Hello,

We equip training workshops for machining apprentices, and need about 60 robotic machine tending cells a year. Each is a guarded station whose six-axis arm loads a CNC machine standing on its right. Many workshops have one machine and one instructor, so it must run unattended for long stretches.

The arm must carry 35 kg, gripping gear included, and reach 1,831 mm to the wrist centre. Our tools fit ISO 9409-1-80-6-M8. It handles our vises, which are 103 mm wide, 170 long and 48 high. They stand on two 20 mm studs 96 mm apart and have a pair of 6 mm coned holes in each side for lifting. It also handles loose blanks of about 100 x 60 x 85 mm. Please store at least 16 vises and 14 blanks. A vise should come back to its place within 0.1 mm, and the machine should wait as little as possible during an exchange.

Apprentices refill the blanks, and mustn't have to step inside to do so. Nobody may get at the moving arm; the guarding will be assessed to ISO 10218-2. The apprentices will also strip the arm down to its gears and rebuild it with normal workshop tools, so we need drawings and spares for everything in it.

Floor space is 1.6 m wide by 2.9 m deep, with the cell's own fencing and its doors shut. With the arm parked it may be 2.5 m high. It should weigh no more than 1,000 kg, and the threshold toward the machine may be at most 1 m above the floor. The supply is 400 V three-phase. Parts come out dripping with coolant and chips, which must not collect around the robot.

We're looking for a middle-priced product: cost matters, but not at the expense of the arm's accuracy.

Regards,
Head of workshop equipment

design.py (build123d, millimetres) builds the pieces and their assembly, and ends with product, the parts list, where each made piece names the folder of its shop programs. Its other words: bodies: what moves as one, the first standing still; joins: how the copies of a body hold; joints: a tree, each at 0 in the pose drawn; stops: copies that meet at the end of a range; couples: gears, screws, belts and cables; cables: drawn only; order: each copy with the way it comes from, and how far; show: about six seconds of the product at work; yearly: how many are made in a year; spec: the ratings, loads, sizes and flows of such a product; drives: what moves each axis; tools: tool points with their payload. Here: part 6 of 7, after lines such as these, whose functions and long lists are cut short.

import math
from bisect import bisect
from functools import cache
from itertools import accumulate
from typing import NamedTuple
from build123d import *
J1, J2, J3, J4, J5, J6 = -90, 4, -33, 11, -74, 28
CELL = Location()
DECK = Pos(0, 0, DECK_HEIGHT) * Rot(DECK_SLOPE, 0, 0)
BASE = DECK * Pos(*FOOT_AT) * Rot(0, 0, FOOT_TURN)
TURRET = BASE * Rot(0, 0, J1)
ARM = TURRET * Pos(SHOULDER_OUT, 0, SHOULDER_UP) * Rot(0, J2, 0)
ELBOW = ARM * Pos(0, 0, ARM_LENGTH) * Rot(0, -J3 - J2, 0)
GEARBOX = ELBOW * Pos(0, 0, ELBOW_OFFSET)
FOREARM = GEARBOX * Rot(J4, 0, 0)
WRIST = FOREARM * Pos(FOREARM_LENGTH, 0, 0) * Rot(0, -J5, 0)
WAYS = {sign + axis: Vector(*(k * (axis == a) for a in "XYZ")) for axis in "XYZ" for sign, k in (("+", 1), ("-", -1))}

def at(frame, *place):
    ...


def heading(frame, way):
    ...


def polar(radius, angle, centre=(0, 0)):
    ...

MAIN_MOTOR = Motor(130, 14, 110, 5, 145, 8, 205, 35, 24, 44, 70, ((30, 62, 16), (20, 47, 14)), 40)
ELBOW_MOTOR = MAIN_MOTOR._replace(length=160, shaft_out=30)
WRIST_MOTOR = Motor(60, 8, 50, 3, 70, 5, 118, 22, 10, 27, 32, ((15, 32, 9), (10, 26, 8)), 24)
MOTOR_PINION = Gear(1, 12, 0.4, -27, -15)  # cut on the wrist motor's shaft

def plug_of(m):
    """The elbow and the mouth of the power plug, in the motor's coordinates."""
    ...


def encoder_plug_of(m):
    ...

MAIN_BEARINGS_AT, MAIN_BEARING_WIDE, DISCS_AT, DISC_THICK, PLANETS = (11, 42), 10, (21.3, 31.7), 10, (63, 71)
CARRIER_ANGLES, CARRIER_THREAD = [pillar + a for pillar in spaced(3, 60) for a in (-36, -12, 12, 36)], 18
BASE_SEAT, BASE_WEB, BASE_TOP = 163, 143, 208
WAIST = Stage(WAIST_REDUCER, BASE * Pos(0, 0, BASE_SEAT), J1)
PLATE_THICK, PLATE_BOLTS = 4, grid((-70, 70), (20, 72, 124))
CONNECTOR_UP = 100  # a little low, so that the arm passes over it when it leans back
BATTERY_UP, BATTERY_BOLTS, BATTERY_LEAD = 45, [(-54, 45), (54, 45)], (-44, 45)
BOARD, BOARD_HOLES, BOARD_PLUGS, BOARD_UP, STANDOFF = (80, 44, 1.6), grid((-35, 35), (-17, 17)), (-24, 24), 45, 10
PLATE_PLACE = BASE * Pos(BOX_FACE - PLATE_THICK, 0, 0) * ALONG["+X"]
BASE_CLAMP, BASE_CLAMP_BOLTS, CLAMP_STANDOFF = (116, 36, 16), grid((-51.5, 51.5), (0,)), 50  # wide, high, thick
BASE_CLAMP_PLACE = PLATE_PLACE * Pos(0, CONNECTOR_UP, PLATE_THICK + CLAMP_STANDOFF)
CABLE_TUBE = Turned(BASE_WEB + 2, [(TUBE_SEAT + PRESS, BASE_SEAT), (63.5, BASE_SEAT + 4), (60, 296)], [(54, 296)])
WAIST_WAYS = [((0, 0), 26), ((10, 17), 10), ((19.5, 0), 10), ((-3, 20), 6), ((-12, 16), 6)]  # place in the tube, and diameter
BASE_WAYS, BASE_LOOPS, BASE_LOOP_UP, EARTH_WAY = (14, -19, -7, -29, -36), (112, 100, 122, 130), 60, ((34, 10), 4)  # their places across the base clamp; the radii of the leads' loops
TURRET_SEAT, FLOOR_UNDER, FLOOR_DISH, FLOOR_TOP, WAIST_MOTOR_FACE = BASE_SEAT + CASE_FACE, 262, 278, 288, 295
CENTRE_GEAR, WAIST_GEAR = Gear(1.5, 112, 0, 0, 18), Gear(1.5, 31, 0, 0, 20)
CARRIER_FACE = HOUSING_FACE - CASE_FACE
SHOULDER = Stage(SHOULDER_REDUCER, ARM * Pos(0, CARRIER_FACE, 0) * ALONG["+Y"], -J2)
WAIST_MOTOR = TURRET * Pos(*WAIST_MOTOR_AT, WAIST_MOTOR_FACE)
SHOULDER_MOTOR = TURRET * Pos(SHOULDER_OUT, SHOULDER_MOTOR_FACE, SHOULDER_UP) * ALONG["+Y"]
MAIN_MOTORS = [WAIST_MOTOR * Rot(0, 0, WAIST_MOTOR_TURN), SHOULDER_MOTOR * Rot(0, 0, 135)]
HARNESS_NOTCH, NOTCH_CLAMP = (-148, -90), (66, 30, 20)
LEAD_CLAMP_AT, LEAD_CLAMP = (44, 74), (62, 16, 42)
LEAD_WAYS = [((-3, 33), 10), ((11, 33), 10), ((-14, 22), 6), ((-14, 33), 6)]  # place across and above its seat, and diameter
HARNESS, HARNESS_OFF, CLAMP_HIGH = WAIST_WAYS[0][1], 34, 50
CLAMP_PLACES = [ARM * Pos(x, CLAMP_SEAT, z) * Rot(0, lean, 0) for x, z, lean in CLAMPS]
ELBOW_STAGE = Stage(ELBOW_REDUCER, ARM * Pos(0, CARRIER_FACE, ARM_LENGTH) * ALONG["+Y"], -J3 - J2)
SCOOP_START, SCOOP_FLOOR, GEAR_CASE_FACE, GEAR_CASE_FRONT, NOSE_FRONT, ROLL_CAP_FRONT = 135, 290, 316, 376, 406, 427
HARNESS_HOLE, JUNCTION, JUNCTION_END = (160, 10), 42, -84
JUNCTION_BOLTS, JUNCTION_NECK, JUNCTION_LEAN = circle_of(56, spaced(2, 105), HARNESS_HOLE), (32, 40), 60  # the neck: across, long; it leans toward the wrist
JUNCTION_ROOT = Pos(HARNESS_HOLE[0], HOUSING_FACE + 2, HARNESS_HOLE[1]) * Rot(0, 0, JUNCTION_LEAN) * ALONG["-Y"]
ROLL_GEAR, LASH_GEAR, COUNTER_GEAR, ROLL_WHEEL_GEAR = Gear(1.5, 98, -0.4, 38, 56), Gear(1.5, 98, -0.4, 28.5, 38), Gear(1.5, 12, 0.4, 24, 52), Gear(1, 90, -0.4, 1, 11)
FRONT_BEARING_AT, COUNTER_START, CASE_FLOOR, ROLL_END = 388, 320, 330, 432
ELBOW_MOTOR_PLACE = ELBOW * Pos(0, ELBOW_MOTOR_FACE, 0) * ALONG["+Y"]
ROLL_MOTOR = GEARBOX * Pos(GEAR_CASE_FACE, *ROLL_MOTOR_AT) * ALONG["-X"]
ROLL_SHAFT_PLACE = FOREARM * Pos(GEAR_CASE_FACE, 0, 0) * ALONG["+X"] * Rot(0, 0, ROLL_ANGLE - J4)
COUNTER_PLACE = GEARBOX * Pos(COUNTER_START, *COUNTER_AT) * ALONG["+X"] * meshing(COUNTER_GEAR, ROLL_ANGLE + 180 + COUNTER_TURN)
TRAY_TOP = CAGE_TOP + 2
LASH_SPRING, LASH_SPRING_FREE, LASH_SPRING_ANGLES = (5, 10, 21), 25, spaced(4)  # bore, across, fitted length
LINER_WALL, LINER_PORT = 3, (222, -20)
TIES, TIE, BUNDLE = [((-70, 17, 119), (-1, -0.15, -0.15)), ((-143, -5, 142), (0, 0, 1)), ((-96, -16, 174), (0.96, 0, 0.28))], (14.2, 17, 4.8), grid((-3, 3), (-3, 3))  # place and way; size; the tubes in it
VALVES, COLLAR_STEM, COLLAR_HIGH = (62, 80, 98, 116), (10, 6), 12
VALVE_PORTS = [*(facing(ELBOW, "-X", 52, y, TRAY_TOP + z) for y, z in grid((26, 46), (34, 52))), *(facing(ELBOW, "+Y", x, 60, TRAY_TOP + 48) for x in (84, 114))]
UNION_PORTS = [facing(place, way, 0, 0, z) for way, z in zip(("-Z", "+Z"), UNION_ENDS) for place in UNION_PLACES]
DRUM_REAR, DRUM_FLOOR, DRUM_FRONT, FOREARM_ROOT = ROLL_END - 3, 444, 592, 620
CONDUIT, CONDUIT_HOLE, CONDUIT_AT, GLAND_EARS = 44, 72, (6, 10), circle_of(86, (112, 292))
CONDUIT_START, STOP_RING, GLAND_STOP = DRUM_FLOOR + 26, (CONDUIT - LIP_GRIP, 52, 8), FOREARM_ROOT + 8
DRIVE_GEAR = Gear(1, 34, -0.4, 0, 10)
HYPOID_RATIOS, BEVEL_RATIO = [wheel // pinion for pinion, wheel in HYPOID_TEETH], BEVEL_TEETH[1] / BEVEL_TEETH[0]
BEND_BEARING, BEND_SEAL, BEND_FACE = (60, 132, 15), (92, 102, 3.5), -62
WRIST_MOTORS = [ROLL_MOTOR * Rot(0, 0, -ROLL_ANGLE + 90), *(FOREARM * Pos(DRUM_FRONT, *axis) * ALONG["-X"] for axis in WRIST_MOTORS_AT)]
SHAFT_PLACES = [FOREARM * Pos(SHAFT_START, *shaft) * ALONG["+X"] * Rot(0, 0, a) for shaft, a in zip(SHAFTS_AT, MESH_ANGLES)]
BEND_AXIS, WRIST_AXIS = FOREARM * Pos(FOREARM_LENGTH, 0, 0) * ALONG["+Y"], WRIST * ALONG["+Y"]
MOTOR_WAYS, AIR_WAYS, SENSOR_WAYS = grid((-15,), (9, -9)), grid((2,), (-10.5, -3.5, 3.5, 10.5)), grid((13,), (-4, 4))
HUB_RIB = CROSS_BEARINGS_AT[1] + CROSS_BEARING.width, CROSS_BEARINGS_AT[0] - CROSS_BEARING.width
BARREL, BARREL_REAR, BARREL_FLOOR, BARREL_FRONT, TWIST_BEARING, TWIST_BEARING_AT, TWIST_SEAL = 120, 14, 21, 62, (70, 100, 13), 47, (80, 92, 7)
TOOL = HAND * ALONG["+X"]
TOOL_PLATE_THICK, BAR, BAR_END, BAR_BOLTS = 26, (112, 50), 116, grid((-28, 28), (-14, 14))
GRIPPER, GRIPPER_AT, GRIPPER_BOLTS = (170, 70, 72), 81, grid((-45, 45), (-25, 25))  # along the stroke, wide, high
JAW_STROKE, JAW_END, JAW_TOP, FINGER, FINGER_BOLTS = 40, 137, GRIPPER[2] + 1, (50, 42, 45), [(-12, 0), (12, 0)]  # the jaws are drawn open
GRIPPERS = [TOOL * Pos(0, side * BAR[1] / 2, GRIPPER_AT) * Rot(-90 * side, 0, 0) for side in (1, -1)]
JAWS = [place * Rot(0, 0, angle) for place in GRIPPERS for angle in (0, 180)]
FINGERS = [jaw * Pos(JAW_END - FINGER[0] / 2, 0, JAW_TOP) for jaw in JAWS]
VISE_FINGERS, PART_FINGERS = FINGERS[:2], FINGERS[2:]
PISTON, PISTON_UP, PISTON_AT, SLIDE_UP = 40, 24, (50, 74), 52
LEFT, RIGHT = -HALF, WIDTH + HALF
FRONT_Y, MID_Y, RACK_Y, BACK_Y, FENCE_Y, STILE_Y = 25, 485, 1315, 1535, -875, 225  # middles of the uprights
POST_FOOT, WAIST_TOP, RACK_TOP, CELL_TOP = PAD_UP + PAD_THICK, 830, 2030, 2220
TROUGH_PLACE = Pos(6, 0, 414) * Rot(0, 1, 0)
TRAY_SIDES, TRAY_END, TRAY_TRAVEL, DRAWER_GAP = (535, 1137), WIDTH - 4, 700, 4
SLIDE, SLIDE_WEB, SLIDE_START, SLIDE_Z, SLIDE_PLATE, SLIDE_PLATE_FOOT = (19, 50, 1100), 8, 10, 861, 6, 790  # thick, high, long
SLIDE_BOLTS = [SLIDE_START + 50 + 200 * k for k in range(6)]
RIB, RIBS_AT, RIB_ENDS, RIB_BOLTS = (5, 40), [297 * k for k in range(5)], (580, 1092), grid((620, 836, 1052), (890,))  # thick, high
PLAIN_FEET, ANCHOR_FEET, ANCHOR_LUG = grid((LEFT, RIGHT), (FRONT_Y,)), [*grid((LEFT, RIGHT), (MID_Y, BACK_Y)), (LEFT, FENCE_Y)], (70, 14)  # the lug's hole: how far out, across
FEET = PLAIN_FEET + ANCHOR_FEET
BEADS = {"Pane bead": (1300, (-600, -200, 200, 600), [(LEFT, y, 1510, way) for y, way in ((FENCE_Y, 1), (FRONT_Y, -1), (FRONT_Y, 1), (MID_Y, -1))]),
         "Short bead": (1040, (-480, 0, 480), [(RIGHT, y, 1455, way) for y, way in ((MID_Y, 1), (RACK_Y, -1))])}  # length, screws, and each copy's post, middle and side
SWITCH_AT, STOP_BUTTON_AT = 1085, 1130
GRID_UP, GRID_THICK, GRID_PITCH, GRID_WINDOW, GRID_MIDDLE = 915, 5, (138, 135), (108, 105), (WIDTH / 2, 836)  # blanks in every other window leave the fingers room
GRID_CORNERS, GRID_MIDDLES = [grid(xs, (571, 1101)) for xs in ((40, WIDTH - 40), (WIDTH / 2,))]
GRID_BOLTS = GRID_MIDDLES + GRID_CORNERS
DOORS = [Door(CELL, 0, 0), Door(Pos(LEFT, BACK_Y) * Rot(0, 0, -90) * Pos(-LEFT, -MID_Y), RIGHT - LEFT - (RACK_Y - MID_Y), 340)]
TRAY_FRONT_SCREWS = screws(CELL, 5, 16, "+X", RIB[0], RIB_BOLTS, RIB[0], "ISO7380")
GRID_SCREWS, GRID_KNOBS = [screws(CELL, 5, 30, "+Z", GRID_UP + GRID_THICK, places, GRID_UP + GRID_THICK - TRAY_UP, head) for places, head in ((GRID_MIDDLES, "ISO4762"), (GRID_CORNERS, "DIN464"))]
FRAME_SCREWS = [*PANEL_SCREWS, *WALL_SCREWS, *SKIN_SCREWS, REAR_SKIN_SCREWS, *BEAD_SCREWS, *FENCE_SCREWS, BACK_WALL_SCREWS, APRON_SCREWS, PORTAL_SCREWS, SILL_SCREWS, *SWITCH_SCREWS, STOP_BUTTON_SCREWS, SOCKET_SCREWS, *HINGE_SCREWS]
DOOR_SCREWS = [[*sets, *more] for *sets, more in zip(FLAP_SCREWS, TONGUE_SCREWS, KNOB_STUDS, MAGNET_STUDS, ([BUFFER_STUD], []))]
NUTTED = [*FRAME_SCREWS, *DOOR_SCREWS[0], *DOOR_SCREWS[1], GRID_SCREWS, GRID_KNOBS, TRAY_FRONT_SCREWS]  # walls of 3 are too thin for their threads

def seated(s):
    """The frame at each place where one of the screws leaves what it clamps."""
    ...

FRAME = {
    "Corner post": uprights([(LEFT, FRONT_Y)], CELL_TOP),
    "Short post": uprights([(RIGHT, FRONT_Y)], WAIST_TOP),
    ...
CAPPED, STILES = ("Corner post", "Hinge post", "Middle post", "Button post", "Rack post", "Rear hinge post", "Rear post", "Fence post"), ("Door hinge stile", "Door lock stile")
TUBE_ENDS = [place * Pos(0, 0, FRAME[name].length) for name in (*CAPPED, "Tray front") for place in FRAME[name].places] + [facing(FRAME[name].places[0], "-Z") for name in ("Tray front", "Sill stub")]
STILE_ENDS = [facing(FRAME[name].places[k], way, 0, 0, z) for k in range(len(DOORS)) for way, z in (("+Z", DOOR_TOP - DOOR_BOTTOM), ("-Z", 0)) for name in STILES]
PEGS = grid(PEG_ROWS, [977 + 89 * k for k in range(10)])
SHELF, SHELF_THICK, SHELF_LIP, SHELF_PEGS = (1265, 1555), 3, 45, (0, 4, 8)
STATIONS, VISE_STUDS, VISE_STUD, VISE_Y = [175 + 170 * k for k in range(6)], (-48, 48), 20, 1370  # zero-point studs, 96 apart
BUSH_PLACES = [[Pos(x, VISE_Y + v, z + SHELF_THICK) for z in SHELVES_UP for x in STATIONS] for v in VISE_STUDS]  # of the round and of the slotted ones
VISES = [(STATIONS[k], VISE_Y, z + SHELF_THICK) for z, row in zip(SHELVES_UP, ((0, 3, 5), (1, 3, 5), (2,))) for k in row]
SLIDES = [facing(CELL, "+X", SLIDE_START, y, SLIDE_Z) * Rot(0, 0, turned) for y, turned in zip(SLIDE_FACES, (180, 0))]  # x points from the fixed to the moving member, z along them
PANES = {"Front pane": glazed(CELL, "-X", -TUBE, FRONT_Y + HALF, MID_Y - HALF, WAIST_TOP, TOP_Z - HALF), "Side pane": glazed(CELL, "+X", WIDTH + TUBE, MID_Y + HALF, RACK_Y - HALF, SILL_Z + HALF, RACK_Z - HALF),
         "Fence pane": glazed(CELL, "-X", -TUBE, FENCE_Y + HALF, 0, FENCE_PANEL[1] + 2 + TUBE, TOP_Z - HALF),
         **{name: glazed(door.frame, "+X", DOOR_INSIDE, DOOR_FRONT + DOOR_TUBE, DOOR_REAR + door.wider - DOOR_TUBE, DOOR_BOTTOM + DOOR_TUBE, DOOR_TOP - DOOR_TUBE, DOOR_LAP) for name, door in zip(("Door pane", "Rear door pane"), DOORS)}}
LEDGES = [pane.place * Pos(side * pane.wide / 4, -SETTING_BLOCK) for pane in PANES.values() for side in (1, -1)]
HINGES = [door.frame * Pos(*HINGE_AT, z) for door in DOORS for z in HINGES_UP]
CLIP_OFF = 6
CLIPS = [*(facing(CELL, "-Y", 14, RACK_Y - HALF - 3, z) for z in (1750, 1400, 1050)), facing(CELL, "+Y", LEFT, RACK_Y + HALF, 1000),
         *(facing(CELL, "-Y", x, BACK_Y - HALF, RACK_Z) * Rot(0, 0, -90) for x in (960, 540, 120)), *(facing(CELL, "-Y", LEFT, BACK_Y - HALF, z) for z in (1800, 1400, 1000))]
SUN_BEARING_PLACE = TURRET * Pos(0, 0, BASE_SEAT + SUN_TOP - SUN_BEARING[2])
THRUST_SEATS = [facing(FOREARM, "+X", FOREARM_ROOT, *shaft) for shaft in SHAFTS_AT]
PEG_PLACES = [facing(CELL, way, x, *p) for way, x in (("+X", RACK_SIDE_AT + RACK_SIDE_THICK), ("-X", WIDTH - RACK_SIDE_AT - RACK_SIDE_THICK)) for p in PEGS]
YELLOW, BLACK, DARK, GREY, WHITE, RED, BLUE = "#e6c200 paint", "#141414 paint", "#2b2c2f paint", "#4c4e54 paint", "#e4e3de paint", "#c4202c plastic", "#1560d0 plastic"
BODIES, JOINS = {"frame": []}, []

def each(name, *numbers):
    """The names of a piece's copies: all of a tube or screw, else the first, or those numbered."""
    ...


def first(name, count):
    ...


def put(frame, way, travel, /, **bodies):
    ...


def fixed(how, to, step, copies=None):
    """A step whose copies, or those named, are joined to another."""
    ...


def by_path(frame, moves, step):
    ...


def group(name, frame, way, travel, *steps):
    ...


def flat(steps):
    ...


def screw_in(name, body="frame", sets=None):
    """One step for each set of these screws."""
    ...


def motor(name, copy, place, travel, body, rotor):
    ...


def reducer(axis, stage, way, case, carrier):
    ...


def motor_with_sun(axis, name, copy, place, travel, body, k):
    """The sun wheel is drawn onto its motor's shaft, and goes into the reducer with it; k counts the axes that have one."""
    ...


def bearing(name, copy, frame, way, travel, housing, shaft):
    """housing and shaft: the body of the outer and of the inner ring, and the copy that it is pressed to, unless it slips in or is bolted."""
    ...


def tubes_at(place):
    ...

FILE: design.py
def welds():
    """Each tube is welded to those that its ends meet."""
    ends = [(copy, at(place, 0, 0, z)) for name, tube in FRAME.items() for copy, place in zip(each(name), tube.places) for z in (-5, tube.length + 5)]
    return [[copy, other, "weld"] for copy, end in ends + [(copy, Vector(*p, POST_FOOT + 5)) for copy, p in zip(first("Foot pad", len(FEET)), FEET)] for other in tubes_at(end)]


def set_nuts(s, body="frame"):
    """The rivet nuts of one set of screws, each in its tube or in the tray."""
    names = first(f"Rivet nut M{s.size}", sum(len(other.seats) for other in NUTTED[:NUTTED.index(s) + 1] if other.size == s.size))[-len(s.seats):]
    JOINS.extend([name, (tubes_at(at(place, 0, 0, -1)) or each("Tray"))[0], "stake"] for name, place in zip(names, seated(s)))
    return put(s.frame, s.way, 15, **{body: names})


def tubes(way, *names):
    return put(CELL, way, 2300, frame=[copy for name in names for copy in ([name] if "-" in name else each(name))])


JOINS += [*welds(), *(["Wall rail-1", post, "weld"] for post in ("Hinge post-1", "Middle post-1")), *(["Robot plate-1", beam, "weld"] for beam in each("Deck beam")),
          *([side, rail, "weld"] for side in first("Rack side", 2) for rail in (*each("Portal rail"), "Cross rail-3", "Rear switch rail-1")),
          *([f"Deck web-{k}", f"{rail}-{k}", "weld"] for k in (1, 2) for rail in ("Slope rail", "Front rail")),
          *([f"Rack infill-{k}", post, "weld"] for k, posts in enumerate((("Button post-1", "Rear hinge post-1"), ("Rack post-1", "Rear post-1")), 1) for post in posts),
          *([f"Pane ledge-{2 * k + n}", rail, "weld"] for k, rail in enumerate(("Waist rail-1", "Side rail-5", "Fence rail-2", "Door rail-1", "Rear door rail-1")) for n in (1, 2)),
          *([rubber, ledge, "glue"] for rubber, ledge in zip(first("Setting block", len(LEDGES)), first("Pane ledge", len(LEDGES)))),
          ["Trough-1", "Front panel-1", "weld"], *([end, "Trough-1", "weld"] for end in first("Trough end", 2)), ["Trough spout-1", "Trough-1", "weld"],
          ["Slide plate-1", "Tray rail-1", "weld"], ["Slide plate-2", "Cross rail-5", "weld"], ["Tray fascia-1", "Tray front-1", "weld"], *([rib, "Tray-1", "weld"] for rib in first("Tray rib", len(RIBS_AT))),
          *([plug, f"{STILES[k % 2]}-{1 + k // 4}", "press"] for k, plug in enumerate(first("Stile plug", len(STILE_ENDS)))),
          *([cleat, post, "weld"] for cleat, post in zip(first("Portal cleat", 4), ("Button post-1", "Button post-1", "Rack post-1", "Rack post-1"))),
          *([plug, post, "press"] for plug, post in zip(first("Tube plug", len(TUBE_ENDS)), sum((each(name) for name in (*CAPPED, "Tray front", "Tray front", "Sill stub")), []))),
          *([peg, f"Rack side-{1 + k // len(PEGS)}", "press"] for k, peg in enumerate(first("Shelf peg", len(PEG_PLACES)))),
          *([f"Shelf-{k + 1}", f"Shelf peg-{1 + level + row * len(PEGS) // 2}", "rests"] for k, level in enumerate(SHELF_PEGS) for row in range(4)),
          *([f"{name}-{k + 1}", f"Shelf-{1 + k // len(STATIONS)}", "press"] for name, places in zip(("Shelf bush", "Slotted bush"), BUSH_PLACES) for k in range(len(places))),
          *([f"Vise-{k + 1}", f"Shelf-{1 + k // 3}", "rests"] for k in range(len(VISES))), ["Workpiece-1", "Vise-5", "rests"],  # the vise's jaws clamp it
          *([f"{name}-1", f"{name} tape-1", "glue"] for name in PANES), *([f"{name} tape-{k}", f"{name}-{k}", "glue"] for name, (*_, copies) in BEADS.items() for k in range(1, len(copies) + 1)),
          *([f"{pane} tape-1", post, "glue"] for pane, posts in (("Front pane", ("Corner post-1", "Hinge post-1")), ("Side pane", ("Middle post-1", "Rack post-1")), ("Fence pane", ("Fence post-1", "Corner post-1"))) for post in posts),
          *([f"{pane} tape-1", f"{stile}-{k}", "glue"] for k, pane in enumerate(("Door pane", "Rear door pane"), 1) for stile in STILES)]

PLUGS = first("Tube plug", len(TUBE_ENDS))
TRAY_STEPS = flat([
    *(put(place, "+Y" if k == 2 else "-Y", 70, frame=each("Slide channel", k), tray=each("Slide runner", k)) for k, place in enumerate(SLIDES, 1)),
    put(CELL, "+Z", 40, frame=first("Slide packer", 2 * len(SLIDE_BOLTS))), screw_in("Slide screw"),
    group("drawer", CELL, "+Z", 120,
          put(CELL, "+Z", 10, tray=each("Tray")), put(CELL, "-Z", 50, tray=first("Tray rib", len(RIBS_AT))), set_nuts(GRID_SCREWS, "tray"), set_nuts(GRID_KNOBS, "tray"),
          group("tray front", CELL, "-X", 20, put(CELL, "-X", 10, tray=each("Tray front")), put(CELL, "-X", 10, tray=each("Tray fascia")), set_nuts(TRAY_FRONT_SCREWS, "tray"),
                put(CELL, "+Y", 20, tray=[PLUGS[-3]]), put(CELL, "-Y", 20, tray=[PLUGS[-2]])),
          screw_in("Tray front screw", "tray")),
    screw_in("Tray screw", "tray"), put(CELL, "+Z", 120, frame=each("Tray apron")), screw_in("Apron screw"), put(CELL, "+Z", 30, tray=first("Grid spacer", len(GRID_BOLTS))),
    put(CELL, "+Z", 30, tray=each("Grid plate")), screw_in("Grid screw", "tray"), put(CELL, "+Z", 32, tray=first("Grid knob", len(GRID_CORNERS))),
])

CELL_STEPS = flat([
    tubes("+Z", "Corner post", "Short post", "Hinge post", "Middle post", "Button post", "Rack post", "Rear hinge post", "Rear post", "Fence post"),
    tubes("-X", "Front rail-1", "Front rail-3", "Waist rail", "Slope rail-1", *each("Side rail", 1, 2), "Sill stub", "Switch rail", *each("Rack rail", 1, 2, 3), "Fence rail"),
    tubes("+X", "Front rail-2", "Sill rail", "Slope rail-2", *each("Side rail", 3, 4, 5, 6), *each("Rack rail", 4, 5, 6)),
    tubes("-X", "Stile"), tubes("+Y", *each("Cross rail", 2, 3), "Rear switch rail"), tubes("-Y", "Cross rail-1", "Cross rail-4", "Portal rail"), tubes("+Z", "Deck beam", "Tray rail", "Cross rail-5"), tubes("+X", "Wall rail"),
    put(CELL, "-X", 60, frame=["Deck web-1", "Rack infill-1", *each("Pane ledge", 1, 2, 5, 6)]), put(CELL, "+X", 60, frame=["Deck web-2", "Rack infill-2", *each("Pane ledge", 3, 4)]),
    put(CELL, "+Z", 100, frame=first("Slide plate", 2)), put(DECK, "+Z", 400, frame=each("Robot plate")), put(CELL, "-Z", 20, frame=first("Foot pad", len(FEET))), put(CELL, "+Y", 300, frame=first("Rack side", 2)), put(CELL, "-Y", 30, frame=first("Portal cleat", 4)),
    group("feet", CELL, "-Z", 60, put(CELL, "-Z", 10, frame=[*first("Levelling foot", len(PLAIN_FEET)), *first("Anchor foot", len(ANCHOR_FEET))]), put(CELL, "+Z", 60, frame=first("Lock nut", len(FEET)))),
    put(CELL, "+Z", 20, frame=PLUGS[:-3]), put(CELL, "-Y", 20, frame=PLUGS[-1:]), *map(set_nuts, FRAME_SCREWS), fixed("press", "Rack infill-1", put(CELL, "+X", 15, frame=each("Button grommet"))),
    put(CELL, "+X", 30, frame=first("Shelf peg", len(PEGS))), put(CELL, "-X", 30, frame=first("Shelf peg", 2 * len(PEGS))[len(PEGS):]),
    group("front panel", CELL, "-Y", 60,
          put(CELL, "-Y", 10, frame=each("Front panel")), put(CELL, "-Y", 20, frame=each("Trough")),
          put(CELL, "-Y", 70, frame=first("Trough end", 2)), put(TROUGH_PLACE, "-Z", 40, frame=each("Trough spout"))),
    put(CELL, "-Y", 60, frame=each("Plinth")), put(CELL, "-Y", 40, frame=first("Panel packer", 6)), screw_in("Panel screw"),
    put(CELL, "-X", 80, frame=each("Fence panel")), put(CELL, "-X", 40, frame=first("Panel packer", 10)[6:]), screw_in("Fence screw"),
    put(DECK, "+Z", 400, frame=each("Deck")), fixed("press", "Robot plate-1", put(DECK, "+Z", 30, frame=[*each("Foot dowel"), *each("Foot diamond pin")])),
    put(CELL, "+X", 30, frame=each("Side wall", 1)), put(CELL, "-X", 30, frame=each("Side wall", 2)), screw_in("Wall screw"),
    put(CELL, "+Z", 200, frame=each("Back wall")), screw_in("Back wall screw"), fixed("press", "Back wall-1", put(CELL, "-Y", 15, frame=each("Wall grommet"))),
    put(CELL, "-Y", 30, frame=each("Portal")), screw_in("Portal screw"), screw_in("Cleat screw"),
    TRAY_STEPS,
    {"group": "shelves", "steps": [put(CELL, "+Z", 10, frame=first("Shelf", 3)),
                                   put(CELL, "-Z", 20, frame=[*first("Shelf bush", len(BUSH_PLACES[0])), *first("Slotted bush", len(BUSH_PLACES[1]))])]},
    by_path(CELL, [(0, 0, 55), (0, -400, 0)], {"put": ["@shelves"]}), put(CELL, "+Z", 30, frame=first("Shelf washer", 12)), screw_in("Shelf screw"), put(CELL, "+Z", 30, frame=first("Vise", len(VISES))), put(CELL, "+Z", 30, frame=each("Workpiece")),
    put(CELL, "+Z", 30, frame=each("Sill")), screw_in("Sill screw"), put(CELL, "+Z", 30, frame=each("Sill strip")), screw_in("Strip screw"),
    *(put(door.frame, "-X", 60, frame=each("Door switch", k)) for k, door in enumerate(DOORS, 1)), screw_in("Switch screw"), put(CELL, "+X", 30, frame=each("Cell socket")), screw_in("Socket screw"),
    fixed("glue", "Portal-1", put(CELL, "-Y", 15, frame=first("Cable clip", 3))), fixed("glue", "Button post-1", by_path(CELL, [(0, 15, 0), (55, 0, 0), (0, 0, 1100)], put(CELL, "+Y", 0, frame=each("Cable clip", 4)))),
    fixed("glue", "Rear switch rail-1", put(CELL, "-Y", 15, frame=each("Cable clip", 5, 6, 7))),
    fixed("glue", "Rear hinge post-1", by_path(CELL, [(0, -15, 0), (55, 0, 0), (0, 0, 1100)], put(CELL, "-Y", 0, frame=each("Cable clip", 8, 9, 10)))),
])


def door_steps(k, name):
    """A door is welded and glazed aside, and hung with its hinges on it."""
    frame, body, n = DOORS[k].frame, name.lower().replace(" ", "_"), k + 1

    def add_on(way, *names, **more):
        return put(frame, way, 40, **{body: list(names)}, **more)

    return [*group(body, frame, "-X", 40,
                   add_on("-X", *(f"{stile}-{n}" for stile in STILES)), add_on("-X", f"{name} head-1", f"{name} rail-1"), add_on("+X", *each("Pane ledge", 2 * n + 5, 2 * n + 6)),
                   add_on("+Z", *each("Stile plug", 4 * k + 1, 4 * k + 2)), add_on("-Z", *each("Stile plug", 4 * k + 3, 4 * k + 4)), *(set_nuts(s, body) for s in DOOR_SCREWS[k]),
                   add_on("+X", f"{name} pane tape-1"), add_on("+X", *each("Setting block", 2 * n + 5, 2 * n + 6)),
                   add_on("+X", f"{name} pane-1", f"Door tongue-{n}", f"Door magnet-{n}", *each("Tray buffer") * (k == 0)), screw_in("Tongue screw, thread lock", body, [k]), add_on("-X", f"Door knob-{n}"),
                   add_on("-Y", *each("Hinge flap", 2 * n - 1, 2 * n), frame=each("Hinge leaf", 2 * n - 1, 2 * n)), screw_in("Hinge screw", body, [k + 2])),
            *screw_in("Hinge screw", sets=[k])]


TURRET_STEPS = flat([
    put(BASE, "+Z", 10, frame=each("Base")), fixed("press", "Base-1", put(BASE, "+Z", 160, frame=each("Cable tube"))), put(BASE, "+Z", 40, frame=each("Waist stop")),
    fixed("press", "Cable tube-1", put(BASE, "-Z", 40, frame=each("Tube liner", 1))),
    put(BASE, "-Z", 20, frame=each("Earth lug")), screw_in("Earth screw"),
    group("connector plate", BASE, "-X", 80,
          put(BASE, "-X", 10, frame=each("Connector plate")), fixed("press", "Connector plate-1", put(BASE, "-X", 10, frame=each("Lead bush"))),
          put(BASE, "-X", 30, frame=[*each("Base connector"), *each("Battery box")]), screw_in("Connector screw"), screw_in("Battery screw"),
          put(BASE, "+X", 20, frame=first("Standoff", 4)), put(BASE, "+X", 20, frame=each("Backup board")), screw_in("Board screw"),
          put(BASE, "+X", 20, frame=first("Clamp standoff", 2)), put(BASE, "+X", 20, frame=each("Base clamp")), screw_in("Base clamp screw")),
    screw_in("Plate screw"),
    group("turret", BASE, "+Z", 160,
          put(TURRET, "+Z", 10, turret=each("Turret")), fixed("press", "Turret-1", put(TURRET, "-Z", 80, turret=each("Tube seal"))),
          group("J1 reducer", TURRET, "-Z", 80, reducer("J1", WAIST, "-Z", "turret", "frame"),
                group("J1 sun", TURRET, "+Z", 40,
                      put(TURRET, "+Z", 10, j1_sun=each("J1 reducer sun")), put(TURRET, "+Z", 50, j1_sun=each("Centre wheel")), screw_in("Centre wheel screw", "j1_sun"),
                      bearing("Sun bearing", 1, TURRET, "+Z", 20, ("turret", None), ("j1_sun", "J1 reducer sun-1")))),
          screw_in("J1 flange screw", "turret"), screw_in("J1 case screw", "turret"), put(TURRET, "-Z", 10, frame=each("J1 carrier O-ring")),
          put(TURRET, "-Z", 20, turret=each("Waist dog")), screw_in("Dog screw", "turret")),
    screw_in("J1 carrier screw"), fixed("press", "Cable tube-1", put(BASE, "+Z", 30, frame=each("Tube liner", 2))),
    put(TURRET, "+Z", 20, turret=[*each("Notch clamp"), *each("Lead clamp")]), screw_in("Notch clamp screw", "turret"), screw_in("Lead clamp screw", "turret"),
    reducer("J2", SHOULDER, "-Z", "turret", "arm"), screw_in("J2 case screw", "turret"),
    put(TURRET, "+Y", 30, turret=each("Motor flange O-ring")), put(TURRET, "+Y", 30, turret=each("Motor flange")), screw_in("Motor flange screw", "turret"), screw_in("Grease plug", "turret", [0, 1, 2, 3]),
    group("J1 motor", TURRET, "+Z", 80,
          motor("Main motor", 1, WAIST_MOTOR, 10, "turret", "j1_rotor"), put(TURRET, "-Z", 60, turret=each("Main motor O-ring", 1)),
          put(TURRET, "-Z", 60, j1_rotor=each("Waist pinion")), put(TURRET, "-Z", 20, j1_rotor=each("Pinion washer")), screw_in("Pinion screw, thread lock", "j1_rotor")),
    screw_in("J1 motor screw", "turret"),
    motor_with_sun("J2", "Main motor", 2, SHOULDER_MOTOR, 120, "turret", 0), screw_in("J2 motor screw", "turret"),
    group("upper arm", ARM, "-Y", 60,
          put(ARM, "-Y", 10, arm=each("Upper arm")), put(ARM, "+Y", 30, arm=each("Shoulder buffer")), fixed("press", "Upper arm-1", put(ARM, "-Y", 20, arm=first("Core plug", 3))),
          put(ARM, "-Y", 20, arm=first("Harness clamp", 2)), screw_in("Clamp screw", "arm")),
    put(ARM, "-Y", 20, arm=first("J2 carrier washer", len(CARRIER_ANGLES))), screw_in("J2 carrier screw", "arm"),
])


def pins(k):
    return [*each("Dowel", k), *each("Diamond pin", k)]


def drive_shaft(k, body):
    pinion = f"J{4 + k} hypoid pinion-1"
    return group(f"drive shaft {k}", FOREARM, "-X", 270,
                 put(FOREARM, "-X", 10, **{body: [pinion]}), put(FOREARM, "-X", 50, **{body: each("Thrust shim", k)}),
                 bearing("Thrust bearing", 2 * k - 1, FOREARM, "-X", 50, ("forearm", "Forearm-1"), (body, pinion)), put(FOREARM, "-X", 50, **{body: each("Thrust spacer", k)}),
                 bearing("Thrust bearing", 2 * k, FOREARM, "-X", 50, ("forearm", "Forearm-1"), (body, pinion)), put(SHAFT_PLACES[k - 1], "+X", 10, **{body: each("Drive key", k)}),
                 fixed("press", pinion, put(FOREARM, "-X", 25, **{body: each("Drive wheel", k)})), put(FOREARM, "-X", 10, **{body: each("Drive nut", k)}))


ELBOW_STEPS = flat([
    put(ELBOW, "+Y", 10, elbow=each("Elbow housing")), reducer("J3", ELBOW_STAGE, "-Z", "elbow", "arm"), screw_in("J3 case screw", "elbow"), put(ELBOW, "-Y", 30, elbow=first("Elbow stop", 2)),
    put(ELBOW, "-Y", 30, elbow=each("Harness junction")), screw_in("Junction screw", "elbow"),
    motor_with_sun("J3", "Elbow motor", 1, ELBOW_MOTOR_PLACE, 150, "elbow", 1), screw_in("J3 motor screw", "elbow"),
    put(ELBOW, "-X", 170, elbow=each("Scoop liner")), screw_in("Liner screw", "elbow"), fixed("press", "Elbow housing-1", put(ELBOW, "+X", 20, elbow=[*pins(1), *each("Rear seal")])),
    group("gear case", ELBOW, "+X", 180,
          put(ELBOW, "+X", 10, elbow=each("Gear case")), put(ELBOW, "-X", 10, elbow=each("Wrist motor O-ring", 1)), motor("Wrist motor", 1, ROLL_MOTOR, 40, "elbow", "j4_rotor"), screw_in("J4 motor screw", "elbow"),
          fixed("press", "Gear case-1", put(ELBOW, "+X", 20, elbow=pins(2)))),
    screw_in("Gear case screw", "elbow"),
    group("J4 gears", ELBOW, "+X", 90,
          group("countershaft", ELBOW, "+X", 10,
                put(ELBOW, "+X", 10, j4_countershaft=each("Countershaft")), put(COUNTER_PLACE, "+X", 10, j4_countershaft=each("Counter key")),
                fixed("press", "Countershaft-1", put(ELBOW, "-X", 40, j4_countershaft=each("Roll wheel"))),
                *(bearing("Counter bearing", k, ELBOW, way, 20, ("elbow", None), ("j4_countershaft", "Countershaft-1")) for k, way in ((1, "-X"), (2, "+X")))),
          group("roll shaft", ROLL_SHAFT_PLACE, "-X", 60, put(ELBOW, "+X", 10, forearm=each("Roll shaft")), put(ELBOW, "-X", 20, forearm=first("Lash spring", len(LASH_SPRING_ANGLES))),
                put(ELBOW, "-X", 60, forearm=each("Lash wheel")), screw_in("Lash wheel screw, thread lock", "forearm")),
          put(ELBOW, "+X", 70, elbow=each("Gear case nose")), put(ELBOW, "+X", 60, forearm=each("Roll shim")),
          bearing("Front bearing", 1, ELBOW, "+X", 60, ("elbow", None), ("forearm", "Roll shaft-1")), fixed("press", "Roll shaft-1", put(ELBOW, "+X", 40, forearm=each("Seal sleeve")))),
    screw_in("Nose screw", "elbow"),
    group("roll cap", ELBOW, "+X", 40, put(ELBOW, "+X", 10, elbow=each("Roll cap")), fixed("press", "Roll cap-1", put(ELBOW, "+X", 20, elbow=each("Roll seal")))), screw_in("Roll cap screw", "elbow"),
    screw_in("Grease plug", "elbow", [4, 5, 6, 7]),
    put(FOREARM, "+X", 20, forearm=each("Forearm drum")), screw_in("Drum screw", "forearm"), fixed("press", "Forearm drum-1", put(FOREARM, "+X", 20, forearm=[*pins(3), *each("Drum grommet")])),
    put(FOREARM, "+X", 130, forearm=each("Conduit stop ring")),
    group("motor plate", FOREARM, "+X", 160,
          put(FOREARM, "+X", 10, forearm=each("Motor plate")), put(FOREARM, "-X", 10, forearm=each("Wrist motor O-ring", 2, 3)),
          motor("Wrist motor", 2, WRIST_MOTORS[1], 40, "forearm", "j5_rotor"), motor("Wrist motor", 3, WRIST_MOTORS[2], 40, "forearm", "j6_rotor"), screw_in("Wrist motor screw", "forearm"),
          fixed("press", "Motor plate-1", put(FOREARM, "+X", 20, forearm=pins(4))), put(FOREARM, "+X", 20, forearm=each("Conduit gland")), screw_in("Gland screw", "forearm")),
    screw_in("Motor plate screw", "forearm"), screw_in("Grease plug", "forearm", [8]),
    put(ELBOW, "+Y", 130, elbow=each("Motor cover")), screw_in("Cover screw", "elbow"),
    group("valve tray", ELBOW, "-X", 250,
          put(ELBOW, "+Z", 10, elbow=each("Valve tray")), fixed("weld", "Valve tray-1", put(ELBOW, "+Z", 20, elbow=each("Hose rail")))),
    group("unions", ELBOW, "+Z", 40,
          put(ELBOW, "+Z", 10, elbow=each("Union bracket")), put(ELBOW, "+X", 30, elbow=first("Union", 4)), put(ELBOW, "-X", 20, elbow=first("Union nut", 4)),
          *(fixed("press", f"Union-{1 + k % 4}", put(port, "+Z", 10, elbow=each("Push-in collar", len(VALVE_PORTS) + k))) for k, port in enumerate(UNION_PORTS))),
    screw_in("Bracket screw, thread lock", "elbow"),
    group("valves", ELBOW, "+Z", 20,
          put(ELBOW, "+Z", 10, elbow=each("Valve island")), *(fixed("press", "Valve island-1", put(port, "+Z", 10, elbow=each("Push-in collar", 1 + k))) for k, port in enumerate(VALVE_PORTS[:-1])),
          fixed("press", "Valve island-1", put(ELBOW, "+Y", 10, elbow=each("Silencer")))),
    put(ELBOW, "-X", 140, elbow=each("Input-output module")), screw_in("Valve screw", "elbow"),
    put(ELBOW, "+Z", 120, elbow=each("Guard")), screw_in("Guard screw", "elbow"), {"put": put(ELBOW, "+Z", 0, elbow=first("Cable tie", len(TIES)))["put"], "in_place": "tied"},
])

WRIST_STEPS = flat([
    put(FOREARM, "+X", 10, forearm=each("Forearm")), fixed("press", "Forearm-1", by_path(FOREARM, [(-40, 0, 0), (0, -60, 0)], put(FOREARM, "-X", 0, forearm=first("Needle bearing", 2)))),
    put(FOREARM, "+Y", 30, forearm=[*each("Bend bearing outer ring"), *each("Bend bearing seal")], wrist=each("Bend bearing inner ring")), screw_in("Bend bearing screw", "forearm"),
    group("wrist", FOREARM, "+Y", 60,
          put(WRIST, "+Y", 10, wrist=each("Wrist body")), fixed("press", "Wrist body-1", put(WRIST, "+X", 50, wrist=each("Passage seal"))),
          group("bevel shaft", WRIST, "-Y", 50,
                put(WRIST, "-Y", 10, wrist=each("Wrist hub")), bearing("Cross bearing", 1, WRIST, "+Y", 20, ("wrist", "Wrist hub-1"), ("j6_bevel", "Bevel pinion-1")),
                put(WRIST, "-Y", 25, j6_bevel=each("Cross spacer")), bearing("Cross bearing", 2, WRIST, "-Y", 20, ("wrist", "Wrist hub-1"), ("j6_bevel", "Bevel pinion-1")),
                put(WRIST, "+Y", 10, j6_bevel=each("Cross shim", 1)), put(WRIST, "+Y", 70, j6_bevel=each("Bevel pinion"))),
          group("tool flange", WRIST, "+X", 60,
                put(WRIST, "+X", 10, flange=each("Tool flange")), fixed("press", "Tool flange-1", put(TOOL, "+Z", 20, flange=each("Tool pin"))),
                group("bearing cap", WRIST, "-X", 40, put(WRIST, "+X", 10, wrist=each("Bearing cap")), fixed("press", "Bearing cap-1", put(WRIST, "+X", 15, wrist=each("Twist seal")))),
                bearing("Twist bearing", 1, WRIST, "-X", 25, ("wrist", None), ("flange", "Tool flange-1")),
                put(WRIST, "-X", 10, flange=each("Bevel shim")), put(WRIST, "-X", 20, flange=each("Bevel wheel")), screw_in("Bevel screw", "flange"),
                fixed("glue", "Tool flange-1", put(WRIST, "-X", 50, flange=each("Passage tube")))),
          screw_in("Cap screw", "wrist"), screw_in("Grease plug", "wrist", [11, 12])),
    put(WRIST, "-Y", 60, wrist=each("Bend shim")), put(WRIST, "-Y", 60, wrist=each("J5 hypoid wheel")), screw_in("Wrist screw", "wrist"), drive_shaft(1, "j5_shaft"), drive_shaft(2, "j6_shaft"),
    put(FOREARM, "-X", 30, forearm=first("Cup ring", 2)),
    put(WRIST, "-Y", 40, j6_bevel=each("Cross shim", 2)), put(WRIST, "-Y", 40, j6_bevel=each("J6 hypoid wheel")), put(WRIST, "-Y", 20, j6_bevel=each("Cross washer")), screw_in("Cross screw, thread lock", "j6_bevel"),
    put(FOREARM, "-Y", 20, forearm=each("Side cover")), screw_in("Side cover screw", "forearm"), screw_in("Grease plug", "forearm", [9, 10]),
])

HAND_STEPS = flat([
    put(TOOL, "+Z", 20, flange=each("Tool plate")), screw_in("Tool screw", "flange"), put(TOOL, "+Z", 35, flange=each("Hand distributor")),
    fixed("press", "Tool plate-1", put(TOOL, "+Z", 20, flange=pins(5))), put(TOOL, "+Z", 30, flange=each("Gripper bar")), screw_in("Bar screw", "flange"),
    *(fixed("press", "Gripper bar-1", put(place, "+Z", 20, flange=pins(k))) for k, place in enumerate(GRIPPERS, 6)),
    *(put(place, "+Z", 20, flange=each("Gripper body", k + 1), **{f"jaw_{n}": each("Gripper jaw", n) for n in (2 * k + 1, 2 * k + 2)}) for k, place in enumerate(GRIPPERS)), screw_in("Gripper screw", "flange"),
    *(fixed("press", f"Gripper jaw-{k}", put(place, "+Z", 20, **{f"jaw_{k}": pins(7 + k)})) for k, place in enumerate(FINGERS, 1)),
    *(group(f"vise finger {k}", place, "+Z", 20, put(place, "+Z", 10, **{f"jaw_{k}": each("Vise finger", k)}), fixed("press", f"Vise finger-{k}", put(place, "-X", 12, **{f"jaw_{k}": each("Finger pin", 2 * k - 1, 2 * k)})))
      + screw_in("Vise finger screw", f"jaw_{k}", [k - 1]) for k, place in enumerate(VISE_FINGERS, 1)),
    *(group(f"finger {k}", place, "+Z", 20, put(place, "+Z", 10, **{f"jaw_{k + 2}": each("Finger", k)}), put(place, "-X", 12, **{f"jaw_{k + 2}": each("Grip pad", 2 * k - 1, 2 * k)}))
      + screw_in("Finger screw", f"jaw_{k + 2}", [k - 1]) for k, place in enumerate(PART_FINGERS, 1)),
])

ORDER = flat([
    CELL_STEPS,
    group("robot", DECK, "+Z", 60,
          TURRET_STEPS, group("elbow", ELBOW, "+Y", 60, ELBOW_STEPS), put(ARM, "-Y", 20, arm=first("J3 carrier washer", len(CARRIER_ANGLES))), screw_in("J3 carrier screw", "arm"),
          group("forearm", FOREARM, "+X", 40, WRIST_STEPS), screw_in("Root screw", "forearm"), HAND_STEPS),
    *(put(BASE, "+Z", 50, frame=each(name, k)) for k in (1, 2, 3, 4) for name in ("Foot washer", "Foot screw")), by_path(BASE, [(-22, 0, 0), (0, -40, 0), (0, 0, 250)], put(BASE, "-X", 0, frame=each("Connector hood"))),
    put(CELL, "-X", 30, frame=[*each("Drawer skin"), *each("Front pane tape"), *each("Fence pane tape"), *each("Setting block", 1, 2, 5, 6)]),
    put(CELL, "+X", 30, frame=[*each("Side skin"), *each("Side pane tape"), *each("Setting block", 3, 4)]), put(CELL, "+Y", 30, frame=each("Rear skin")), screw_in("Skin screw"),
    put(CELL, "-X", 30, frame=[*each("Front pane"), *each("Fence pane")]), put(CELL, "+X", 30, frame=each("Side pane")),
    *(put(CELL, way, 30, frame=first(name + part, len(copies))) for (name, (*_, copies)), way in zip(BEADS.items(), ("-X", "+X")) for part in (" tape", "")), screw_in("Bead screw"),
    door_steps(0, "Door"), door_steps(1, "Rear door"),
    put(CELL, "-X", 30, frame=[*each("Stop button box"), *each("Stop button")]), screw_in("Button screw"),
])

# ---------------------------------------------------------------- joints and gearing


def hinge(name, on, moves, place, way="+Z", **more):
    return {"name": name, "type": "hinge", "on": on, "moves": moves, "at": list(place.position), "axis": list(heading(place, way)), **more}


def spin(body, on, place, way="+Z"):
    """A shaft that turns all round; its joint has its body's name."""
    return hinge(body, on, body, place, way)


def couple(follows, drive, ratio, *between, **more):
    return {"follows": follows, "drive": drive, "ratio": ratio, "between": list(between), **more}


def cycloid_joints(axis, stage, carrier):
    j, r = axis.lower(), stage.reducer
    return [*(spin(f"{j}_crank_{k + 1}", carrier, place * Pos(0, 0, DISCS_AT[1])) for k, place in enumerate(stage.cranks)),
            *(spin(f"{j}_{n}_disc", f"{j}_crank_1", stage.cranks[0] * Pos(side * r.throw, 0, z + DISC_THICK / 2)) for n, side, z in zip(("first", "second"), (1, -1), DISCS_AT))]


def cycloid_couples(axis, stage, sun, sense):
    """sense: 1 where the joint turns the case about the carrier's z, -1 where it turns the carrier, or the case the other way."""
    j, r, name = axis.lower(), stage.reducer, f"{axis} reducer "
    return [couple(sun, axis, -sense * r.ratio, name + "sun-1", name + "carrier-1", unit=True),
            *(couple(f"{j}_crank_{k}", axis, sense * r.pins, f"{name}crank-{k}", name + "sun-1", unit=True) for k in (1, 2, 3)),
            *(couple(f"{j}_{n}_disc", f"{j}_crank_1", -1, f"{name}{n} disc-1", name + "crank-1", unit=True) for n in ("first", "second"))]


def spur(follows, drive, small, large, *between):
    return couple(follows, drive, -large.teeth / small.teeth, *between)


def travel(low, high, drawn):
    return [low - drawn, high - drawn]


DOOR_SWINGS = {"door": 180, "rear_door": 229.8}
JOINTS = [
    hinge("J1", "frame", "turret", TURRET * Pos(0, 0, BASE_SEAT + DISCS_AT[1]), range=travel(-170, 170, J1)),
    hinge("J2", "turret", "arm", ARM * Pos(0, CARRIER_FACE + DISCS_AT[1], 0), "+Y", range=travel(-100, 160, J2)),
    hinge("J3", "arm", "elbow", ELBOW * Pos(0, CARRIER_FACE + DISCS_AT[1], 0), "-Y", range=travel(-80, 190, J3 + J2)),
    hinge("J4", "elbow", "forearm", FOREARM * Pos(GEAR_CASE_FRONT, 0, 0), "+X", range=travel(-200, 200, J4)),
    hinge("J5", "forearm", "wrist", WRIST * Pos(0, BEND_FACE - BEND_BEARING[2] / 2, 0), "-Y", range=travel(-140, 140, J5)),
    hinge("J6", "wrist", "flange", WRIST * Pos(TWIST_BEARING_AT + TWIST_BEARING[2] / 2, 0, 0), "+X", range=travel(-270, 270, J6)),
    spin("j1_sun", "turret", SUN_BEARING_PLACE), spin("j1_rotor", "turret", WAIST_MOTOR), spin("j2_rotor", "turret", SHOULDER_MOTOR), spin("j3_rotor", "elbow", ELBOW_MOTOR_PLACE),
    *cycloid_joints("J1", WAIST, "frame"), *cycloid_joints("J2", SHOULDER, "arm"), *cycloid_joints("J3", ELBOW_STAGE, "arm"),
    spin("j4_countershaft", "elbow", COUNTER_PLACE), spin("j4_rotor", "elbow", WRIST_MOTORS[0], "-Z"),
    spin("j5_shaft", "forearm", THRUST_SEATS[0]), spin("j5_rotor", "forearm", WRIST_MOTORS[1], "-Z"),
    spin("j6_bevel", "wrist", WRIST_AXIS * Pos(0, 0, HUB_RIB[1])), spin("j6_shaft", "forearm", THRUST_SEATS[1]), spin("j6_rotor", "forearm", WRIST_MOTORS[2], "-Z"),
    *({"name": f"jaw_{k + 1}", "type": "slide", "on": "flange", "moves": f"jaw_{k + 1}", "at": list(at(place, 60, 0, SLIDE_UP + 4)), "axis": list(heading(place, "-X")), "range": [0, JAW_STROKE]} for k, place in enumerate(JAWS)),
    *(hinge(name, "frame", name, place, range=[0, end], holds_by="hand") for (name, end), place in zip(DOOR_SWINGS.items(), HINGES[::2])),  # a magnet keeps each shut; while the arm may move, the switch's bolt locks the tongue
    {"name": "tray", "type": "slide", "on": "frame", "moves": "tray", "at": [SLIDE_START, GRID_MIDDLE[1], SLIDE_Z], "axis": [-1, 0, 0], "range": [0, TRAY_TRAVEL], "after": {"door": DOOR_SWINGS["door"]}, "holds_by": "hand"},
]
COUPLES = [
    *cycloid_couples("J1", WAIST, "j1_sun", 1), spur("j1_rotor", "j1_sun", WAIST_GEAR, CENTRE_GEAR, "Waist pinion-1", "Centre wheel-1"),
    *cycloid_couples("J2", SHOULDER, "j2_rotor", -1), *cycloid_couples("J3", ELBOW_STAGE, "j3_rotor", -1),
    spur("j4_countershaft", "J4", COUNTER_GEAR, ROLL_GEAR, "Countershaft-1", "Roll shaft-1"), spur("j4_rotor", "j4_countershaft", MOTOR_PINION, ROLL_WHEEL_GEAR, "Wrist motor rotor-1", "Roll wheel-1"),
    # the hypoid and bevel units are lapped pairs of gears, with no case of their own
    couple("j5_shaft", "J5", HYPOID_RATIOS[0], "J5 hypoid pinion-1", "J5 hypoid wheel-1", unit=True), spur("j5_rotor", "j5_shaft", MOTOR_PINION, DRIVE_GEAR, "Wrist motor rotor-2", "Drive wheel-1"),
    couple("j6_bevel", "J6", BEVEL_RATIO, "Bevel pinion-1", "Bevel wheel-1", unit=True), couple("j6_shaft", "j6_bevel", HYPOID_RATIOS[1], "J6 hypoid pinion-1", "J6 hypoid wheel-1", unit=True),
    spur("j6_rotor", "j6_shaft", MOTOR_PINION, DRIVE_GEAR, "Wrist motor rotor-3", "Drive wheel-2"),
]


def drive(joint, name, copy, rated, peak, speed, **more):
    return {"joint": joint, "by": [f"{name} stator-{copy}", f"{name} rotor-{copy}"], "rated": rated, "peak": peak, "speed": speed, "brake": True, **more}


# rated: the motor's steady torque through the gearing, or what the gears or the axis bear where that is less
DRIVES = [drive("J1", "Main motor", 1, 1100, 2700, 180), drive("J2", "Main motor", 2, 1570, 3900, 180), drive("J3", "Elbow motor", 1, 700, 1700, 200),
          drive("J4", "Wrist motor", 1, 110, 300, 350), drive("J5", "Wrist motor", 2, 110, 300, 350), drive("J6", "Wrist motor", 3, 60, 150, 400, **{"with": "J5"}),
          *({"joint": f"jaw_{k + 1}", "by": [f"Gripper body-{1 + k // 2}", f"Gripper jaw-{k + 1}"], "rated": 650, "peak": 750, "speed": 100} for k in range(len(JAWS)))]  # a gripper's two jaws move as one


# ---------------------------------------------------------------- cables and tubes

LEAD, SIGNAL, AIR, EARTH = "black rubber", "#c6c8c8 plastic", BLUE, "#8cb82a plastic"
AIR_LOOP, AIR_LOOP_RADII, SENSOR_LOOP = (192, 236), (72, 65, 58, 51), (170, 247, 48)  # their middles on the elbow, and radii
MOTOR_LOOP = (205, 90, 35)  # of the J5 and J6 leads in the elbow's neck: middle and radius
BODY_FRAMES = {"frame": BASE, "turret": TURRET, "arm": ARM, "elbow": ELBOW, "forearm": FOREARM, "wrist": WRIST, "flange": TOOL}


def via(body, *stations, frame=None):
    """Stations (place, direction) of a cable on one body, in that body's frame or the one given."""
    frame = frame or BODY_FRAMES[body]
    return [[body, list(at(frame, *place)), list(heading(frame, way).normalized())] for place, way in stations]


def cable(d, finish, *stretches):
    return {"d": d, "finish": finish, "through": sum(stretches, [])}


def from_connector(u, v=0):
    """From the base connector straight through the base clamp, at u, v from its middle."""
    return via("frame", *(((u, v, z), "+Z") for z in (16 - PLATE_THICK - CLAMP_STANDOFF, 0, BASE_CLAMP[2])), frame=BASE_CLAMP_PLACE)


def up_the_waist(u, v):
    """Through the cable tube, at u, v from its middle; it winds by as much as J1 stands off the middle of its range."""
    top = WAIST_MOTOR_FACE - 30
    wind = math.radians(J1) / (top - CABLE_TUBE.start)
    return via("frame", ((u, v, CABLE_TUBE.start), (-v * wind, u * wind, 1))) + via("turret", ((u, v, top), (-v * wind / 2, u * wind / 2, 1)), ((u, v, WAIST_MOTOR_FACE), "+Z"))


def round_the_base(k):
    """A lead's loop along the base's wall, and its turn in and up to the tube."""
    r, (u, v) = BASE_LOOPS[k], WAIST_WAYS[k + 1][0]
    leave, bend = 320 + round(math.degrees(math.atan2(v, u))), 0.39 * r
    wall = [(polar(r, a), a, 0) for a in range(240, leave - 20, 45)]
    inward = [(polar(bend, leave + a, polar(r - bend, leave)), leave + a, up) for a, up in ((0, 0), (65, 8), (125, 34))]
    return via("frame", ((-150, BASE_WAYS[k + 1] - 6, CONNECTOR_UP - 10), (1, -0.3, -0.35)), *(((*p, BASE_LOOP_UP + up), (*polar(1, a + 90), up / 36)) for p, a, up in wall + inward))


def to_lead_clamp(k):
    """One of the four leads of J1 and J2, from the base connector through its clamp on the turret."""
    (u, v), tube = LEAD_WAYS[k][0], Vector(*WAIST_WAYS[k + 1][0], WAIST_MOTOR_FACE)
    entry = Vector(LEAD_CLAMP_AT[0] + u, LEAD_CLAMP_AT[1] - LEAD_CLAMP[1] / 2, WAIST_MOTOR_FACE + v)
    over = Vector(entry.X - tube.X, entry.Y - tube.Y).normalized()
    clamp = via("turret", (tube + over * 16 + Vector(0, 0, v - 3), tuple(over + Vector(0, 0, 0.55))), (entry, "+Y"), (entry + Vector(0, LEAD_CLAMP[1]), "+Y"))
    return from_connector(BASE_WAYS[k + 1]) + round_the_base(k) + up_the_waist(tube.X, tube.Y) + clamp


def power_plug(body, place, m):
    elbow, mouth = plug_of(m)
    return via(body, (tuple(mouth), tuple(elbow - mouth)), frame=place)


def encoder_plug(body, place, m):
    x, y, z = encoder_plug_of(m)
    return via(body, ((x + 32, y, z - 32), "+Z"), ((x, y, z), "-X"), frame=place)


def from_junction(u, v):
    return via("elbow", ((HARNESS_HOLE[0] + u, JUNCTION_END, HARNESS_HOLE[1] + v), "+Y"))


def through_roll_shaft(y, z):
    return [*via("elbow", ((SCOOP_FLOOR + 10, y, z), "+X"), frame=GEARBOX), *via("forearm", ((ROLL_END, y, z), "+X"), ((DRUM_FLOOR + 2, y, z), "+X"))]


def service_loop(side):
    """A turn round the drum's wall, clear of the conduit's way, by which the motor plate can be drawn off far enough to reach the plugs."""
    x = DRUM_FLOOR + 21
    lane = x + 1 + 4.5 * side
    return via("forearm", ((x - 2, -12, -24 * side), (0.45, 0.45, -side)), ((lane, 16, -37 * side), (0, 1, 0.1 * side)), ((lane, 47, 0), (0, 0, side)), ((lane, 6, 48 * side), "-Y"),
               ((x + 8, -29, 33 * side), (0.7, -0.6, -0.7 * side)))


def tool_loop(x, z, radius, y0, y1):
    """One turn on the elbow, from y0 over to y1: in the scoop it gives the length that J5 draws out, in the neck the length that J4 twists."""
    drift = (y1 - y0) / (2 * math.pi * radius)
    turn_at = [(polar(radius, 90 * k - 90, (x, z)), polar(1, 90 * k)) for k in range(5)]
    return via("elbow", *(((u, y0 + (y1 - y0) * k / 4, v), (du, drift, dv)) for k, ((u, v), (du, dv)) in enumerate(turn_at)))


def up_the_neck(y):
    """A wrist motor's lead: one loose turn, and up through the liner's port at y."""
    x, z, radius = MOTOR_LOOP
    return tool_loop(*MOTOR_LOOP, y - 25, y - 5) + via("elbow", ((x + radius, y, z), "+Z"), ((LINER_PORT[0] + 10, y, 140), "+Z"))


def to_conduit(y, z):
    return [*through_roll_shaft(y, z), *via("forearm", ((CONDUIT_START, y, z), "+X"))]


def collar(port, way):
    return via("elbow", ((0, 0, COLLAR_HIGH), way), frame=port)


def clamped(k):
    return via("arm", ((0, -HARNESS_OFF, -15), "+Z"), ((0, -HARNESS_OFF, 15), "+Z"), frame=CLAMP_PLACES[k])


def clipped(clip):
    way = "-Y" if heading(clip, "+Y").dot(Vector(1, 0, 1)) > 0 else "+Y"
    return via("frame", *((WAYS[way] * along + Vector(0, 0, CLIP_OFF), way) for along in (-8, 8)), frame=clip)


# The controller stands in a cabinet of its own and feeds the base connector. Its rails:
#   six servo amplifiers, 3 x 400 V: 28 A peak to J1 and to J2 (4 x 2.5 mm2), 14 A to J3 (4 x 1.5), 6 A to each of J4 to J6 (4 x 0.75)
#   24 V 4 A for the six brakes, a pair in each motor's power lead, switched by the brake outputs
#   5 V 2 A for the six encoders, on the serial encoder inputs; with power off, the 6 V battery keeps their count through the backup board's fuse and diode
#   24 V 2 A and the fieldbus for the input-output module, which drives the four valves and reads the jaw sensors; air at 6 bar
#   24 V 0.5 A in two channels from the cell socket through the stop button, both door switches and the front fence's gate to the contactors that cut the amplifiers' supply
#   24 V 0.5 A from a safe output to the solenoids that free the two doors once the drives are off; each lock's contact goes to a safe input, and each switch has a lead of eight cores
#   earth: from the base connector to the earth screw, and as the fourth core of each motor's lead; the foot's screws bond the cell's frame
# The controller's cable comes up through the back wall's grommet. J1 and J2 have their own leads; all else runs in the harness to the junction in the elbow.
# From its upper clamp to the junction the harness has a free loop of 720 behind the elbow, which bends on 95 or more over all of J3's range
# The J5 and J6 leads lie loose from the junction to the drum's grommet, with a turn in the neck, so that J4 twists them less than they are rated for
CABLES = [
    cable(HARNESS, LEAD, from_connector(BASE_WAYS[0]), via("frame", ((-145, 11, 80), (1, -0.1, -0.75)), ((-86, 4, 59), (1, -0.08, 0)), ((-25, 0, 84), (1, -0.04, 1))), up_the_waist(0, 0),
          via("turret", ((-4, -2, 340), (-0.15, -0.1, 1)), ((-76, -45, 416), (-1, -0.6, 0)), ((*HARNESS_NOTCH, FLOOR_TOP + NOTCH_CLAMP[2] + 12), "-Z"), ((*HARNESS_NOTCH, FLOOR_TOP), "-Z"),
              ((-108, -162, 204), (0.65, -0.75, -0.1)), ((0, -236, 226), (1, -0.3, 0.45)), ((84, -246, 340), (0.2, 0, 1)), ((48, -242, 476), (-0.7, 0.05, 1))),
          clamped(0), via("arm", ((-186, -236, 470), "+Z")), clamped(1), via("arm", ((-37, -279, 832), (0.7, -0.5, 0.5))),
          via("elbow", ((75, -347, 64), (0.9, -0.25, 0.35)), ((191, -343, 79), (0.9, 0.4, -0.1)), ((258, -281, 57), (0.4, 0.85, -0.35)), ((258, -193, 25), (-0.4, 0.9, -0.3))),
          via("elbow", ((0, 0, JUNCTION_NECK[1]), "-Z"), frame=ELBOW * JUNCTION_ROOT)),
    cable(10, LEAD, to_lead_clamp(0), via("turret", ((30, 136, 348), (-0.8, 0.8, 0.6))), power_plug("turret", MAIN_MOTORS[0], MAIN_MOTOR)),
    cable(10, LEAD, to_lead_clamp(1), via("turret", ((90, 118, 330), "+X"), ((126, 72, 334), "-Y"), ((70, 22, 346), (-1, 0, 0.15))), power_plug("turret", MAIN_MOTORS[1], MAIN_MOTOR)),
    cable(6, LEAD, to_lead_clamp(2), via("turret", ((16, 150, 322), (-0.4, 1, 0.2)), ((-14, 180, 370), "+Z")), encoder_plug("turret", MAIN_MOTORS[0], MAIN_MOTOR)),
    cable(6, LEAD, to_lead_clamp(3), encoder_plug("turret", MAIN_MOTORS[1], MAIN_MOTOR)),
    cable(10, LEAD, from_junction(-10, -6), power_plug("elbow", ELBOW_MOTOR_PLACE, ELBOW_MOTOR)),
    cable(6, LEAD, from_junction(0, -13), encoder_plug("elbow", ELBOW_MOTOR_PLACE, ELBOW_MOTOR)),
    cable(8, LEAD, from_junction(12, 4), via("elbow", ((178, 10, 50), (0, 1, 0.5))), power_plug("elbow", WRIST_MOTORS[0], WRIST_MOTOR)),
    *(cable(8, LEAD, from_junction(u, 13), up_the_neck(LINER_PORT[1] + 9 - u),
            through_roll_shaft(y, z), service_loop(side), power_plug("forearm", place, WRIST_MOTOR)) for u, side, (y, z), place in zip((5, -5), (1, -1), MOTOR_WAYS[::-1], WRIST_MOTORS[1:])),
    cable(6, LEAD, from_junction(-12, 5), via("elbow", ((122, 30, 48), (-0.3, 1, 0.3)), ((60, 112, 92), (-0.7, 0.2, 0.7)), ((6, 80, 138), (-0.3, -1, 0.1)), ((-10, -19, 136), "-Y"))),
    cable(6, AIR, from_junction(0, 0), via("elbow", ((128, 34, 36), (-0.4, 1, 0.2)), ((100, 112, 100), "+Z")), collar(VALVE_PORTS[4], "-Z")),
    cable(5, LEAD, via("elbow", ((8, -62, 136), "+X"), ((VALVES[1], -36, 160), (0, 1, 0.6)), ((VALVES[1], 14, 182), "+Y"))),
    *(cable(6, AIR, collar(VALVE_PORTS[k], "+Z"), via("elbow", *((Vector(place) + off, way) for (place, way), off in zip(TIES, ((0, u, v), (-v, u, 0), (0.28 * v, u, -0.96 * v))))),
            collar(UNION_PORTS[k], "-Z")) for k, (u, v) in enumerate(BUNDLE)),
    *(cable(6, AIR, collar(UNION_PORTS[4 + k], "+Z"), tool_loop(*AIR_LOOP, radius, -38, y), to_conduit(y, z)) for k, (radius, (y, z)) in enumerate(zip(AIR_LOOP_RADII, AIR_WAYS))),
    *(cable(5, SIGNAL, via("elbow", ((x, -34, TRAY_TOP + 56), "+Z"), ((x + 2, -10, 170), (0.2, 1, 0.2)), ((30, 22 + y, 198), (1, 0.5, 0.3))), tool_loop(*SENSOR_LOOP, 46 + y, 18 + y), to_conduit(u, y))
      for x, (u, y) in zip((-20, -34), SENSOR_WAYS)),
    cable(CONDUIT, LEAD, via("forearm", ((CONDUIT_START, CONDUIT_AT[0], 0), "+X"), ((CONDUIT_START + STOP_RING[2], CONDUIT_AT[0], 0), "+X"), *(((x, *CONDUIT_AT), "+X") for x in (DRUM_FRONT, FOREARM_ROOT + 16)),
                             ((712, 3, 40), (1, 0, 0.8)), ((792, 0, 74), "+X")), via("wrist", ((4, 0, 0), "+X")), via("flange", ((0, 0, -2), "+Z"))),
    *(cable(4, finish, via("flange", ((u, side * BAR[1] / 2, TOOL_PLATE_THICK + 10), (0, side, 0)), ((1.5 * u, side * 56, TOOL_PLATE_THICK + 3), (u / 30, side, -0.1)), ((2.25 * u, side * 78, GRIPPER_AT - GRIPPER[1] / 2), "+Z")))
      for side in (1, -1) for u, finish in ((-12, LEAD), (0, SIGNAL), (12, LEAD))),
    cable(EARTH_WAY[1], EARTH, from_connector(*EARTH_WAY[0]), via("frame", ((-150, 10, 116), (1, -0.5, 0.4)), ((-122, 0, BASE_WEB - 6), (1, 0, 0.3)))),
    cable(3, LEAD, via("frame", ((*BATTERY_LEAD, 0), "+Z"), ((*BATTERY_LEAD, 22), "+Z"), ((-34, BOARD_UP, 32), "+X"), ((BOARD_PLUGS[0], BOARD_UP + 3, PLATE_THICK + STANDOFF + BOARD[2]), "-Z"), frame=PLATE_PLACE)),
    cable(3, LEAD, via("frame", ((BOARD_PLUGS[1], BOARD_UP + 3, PLATE_THICK + STANDOFF + BOARD[2]), "+Z"), ((29, 74, 44), "+Y"), ((34, CONNECTOR_UP - 8, 16), "-Z"), frame=PLATE_PLACE)),
    cable(6, LEAD, via("frame", ((LEFT, SWITCH_AT + 150, 1950), "+Y"), ((4, 1270, 1910), (0.6, 0.1, -1)), ((14, 1270, 1830), "-Z"), frame=CELL), *map(clipped, CLIPS[:3]),
          via("frame", ((14, 1278, 620), "-Z"), ((14, RACK_Y - 10, 432), "-Z"), frame=CELL)),
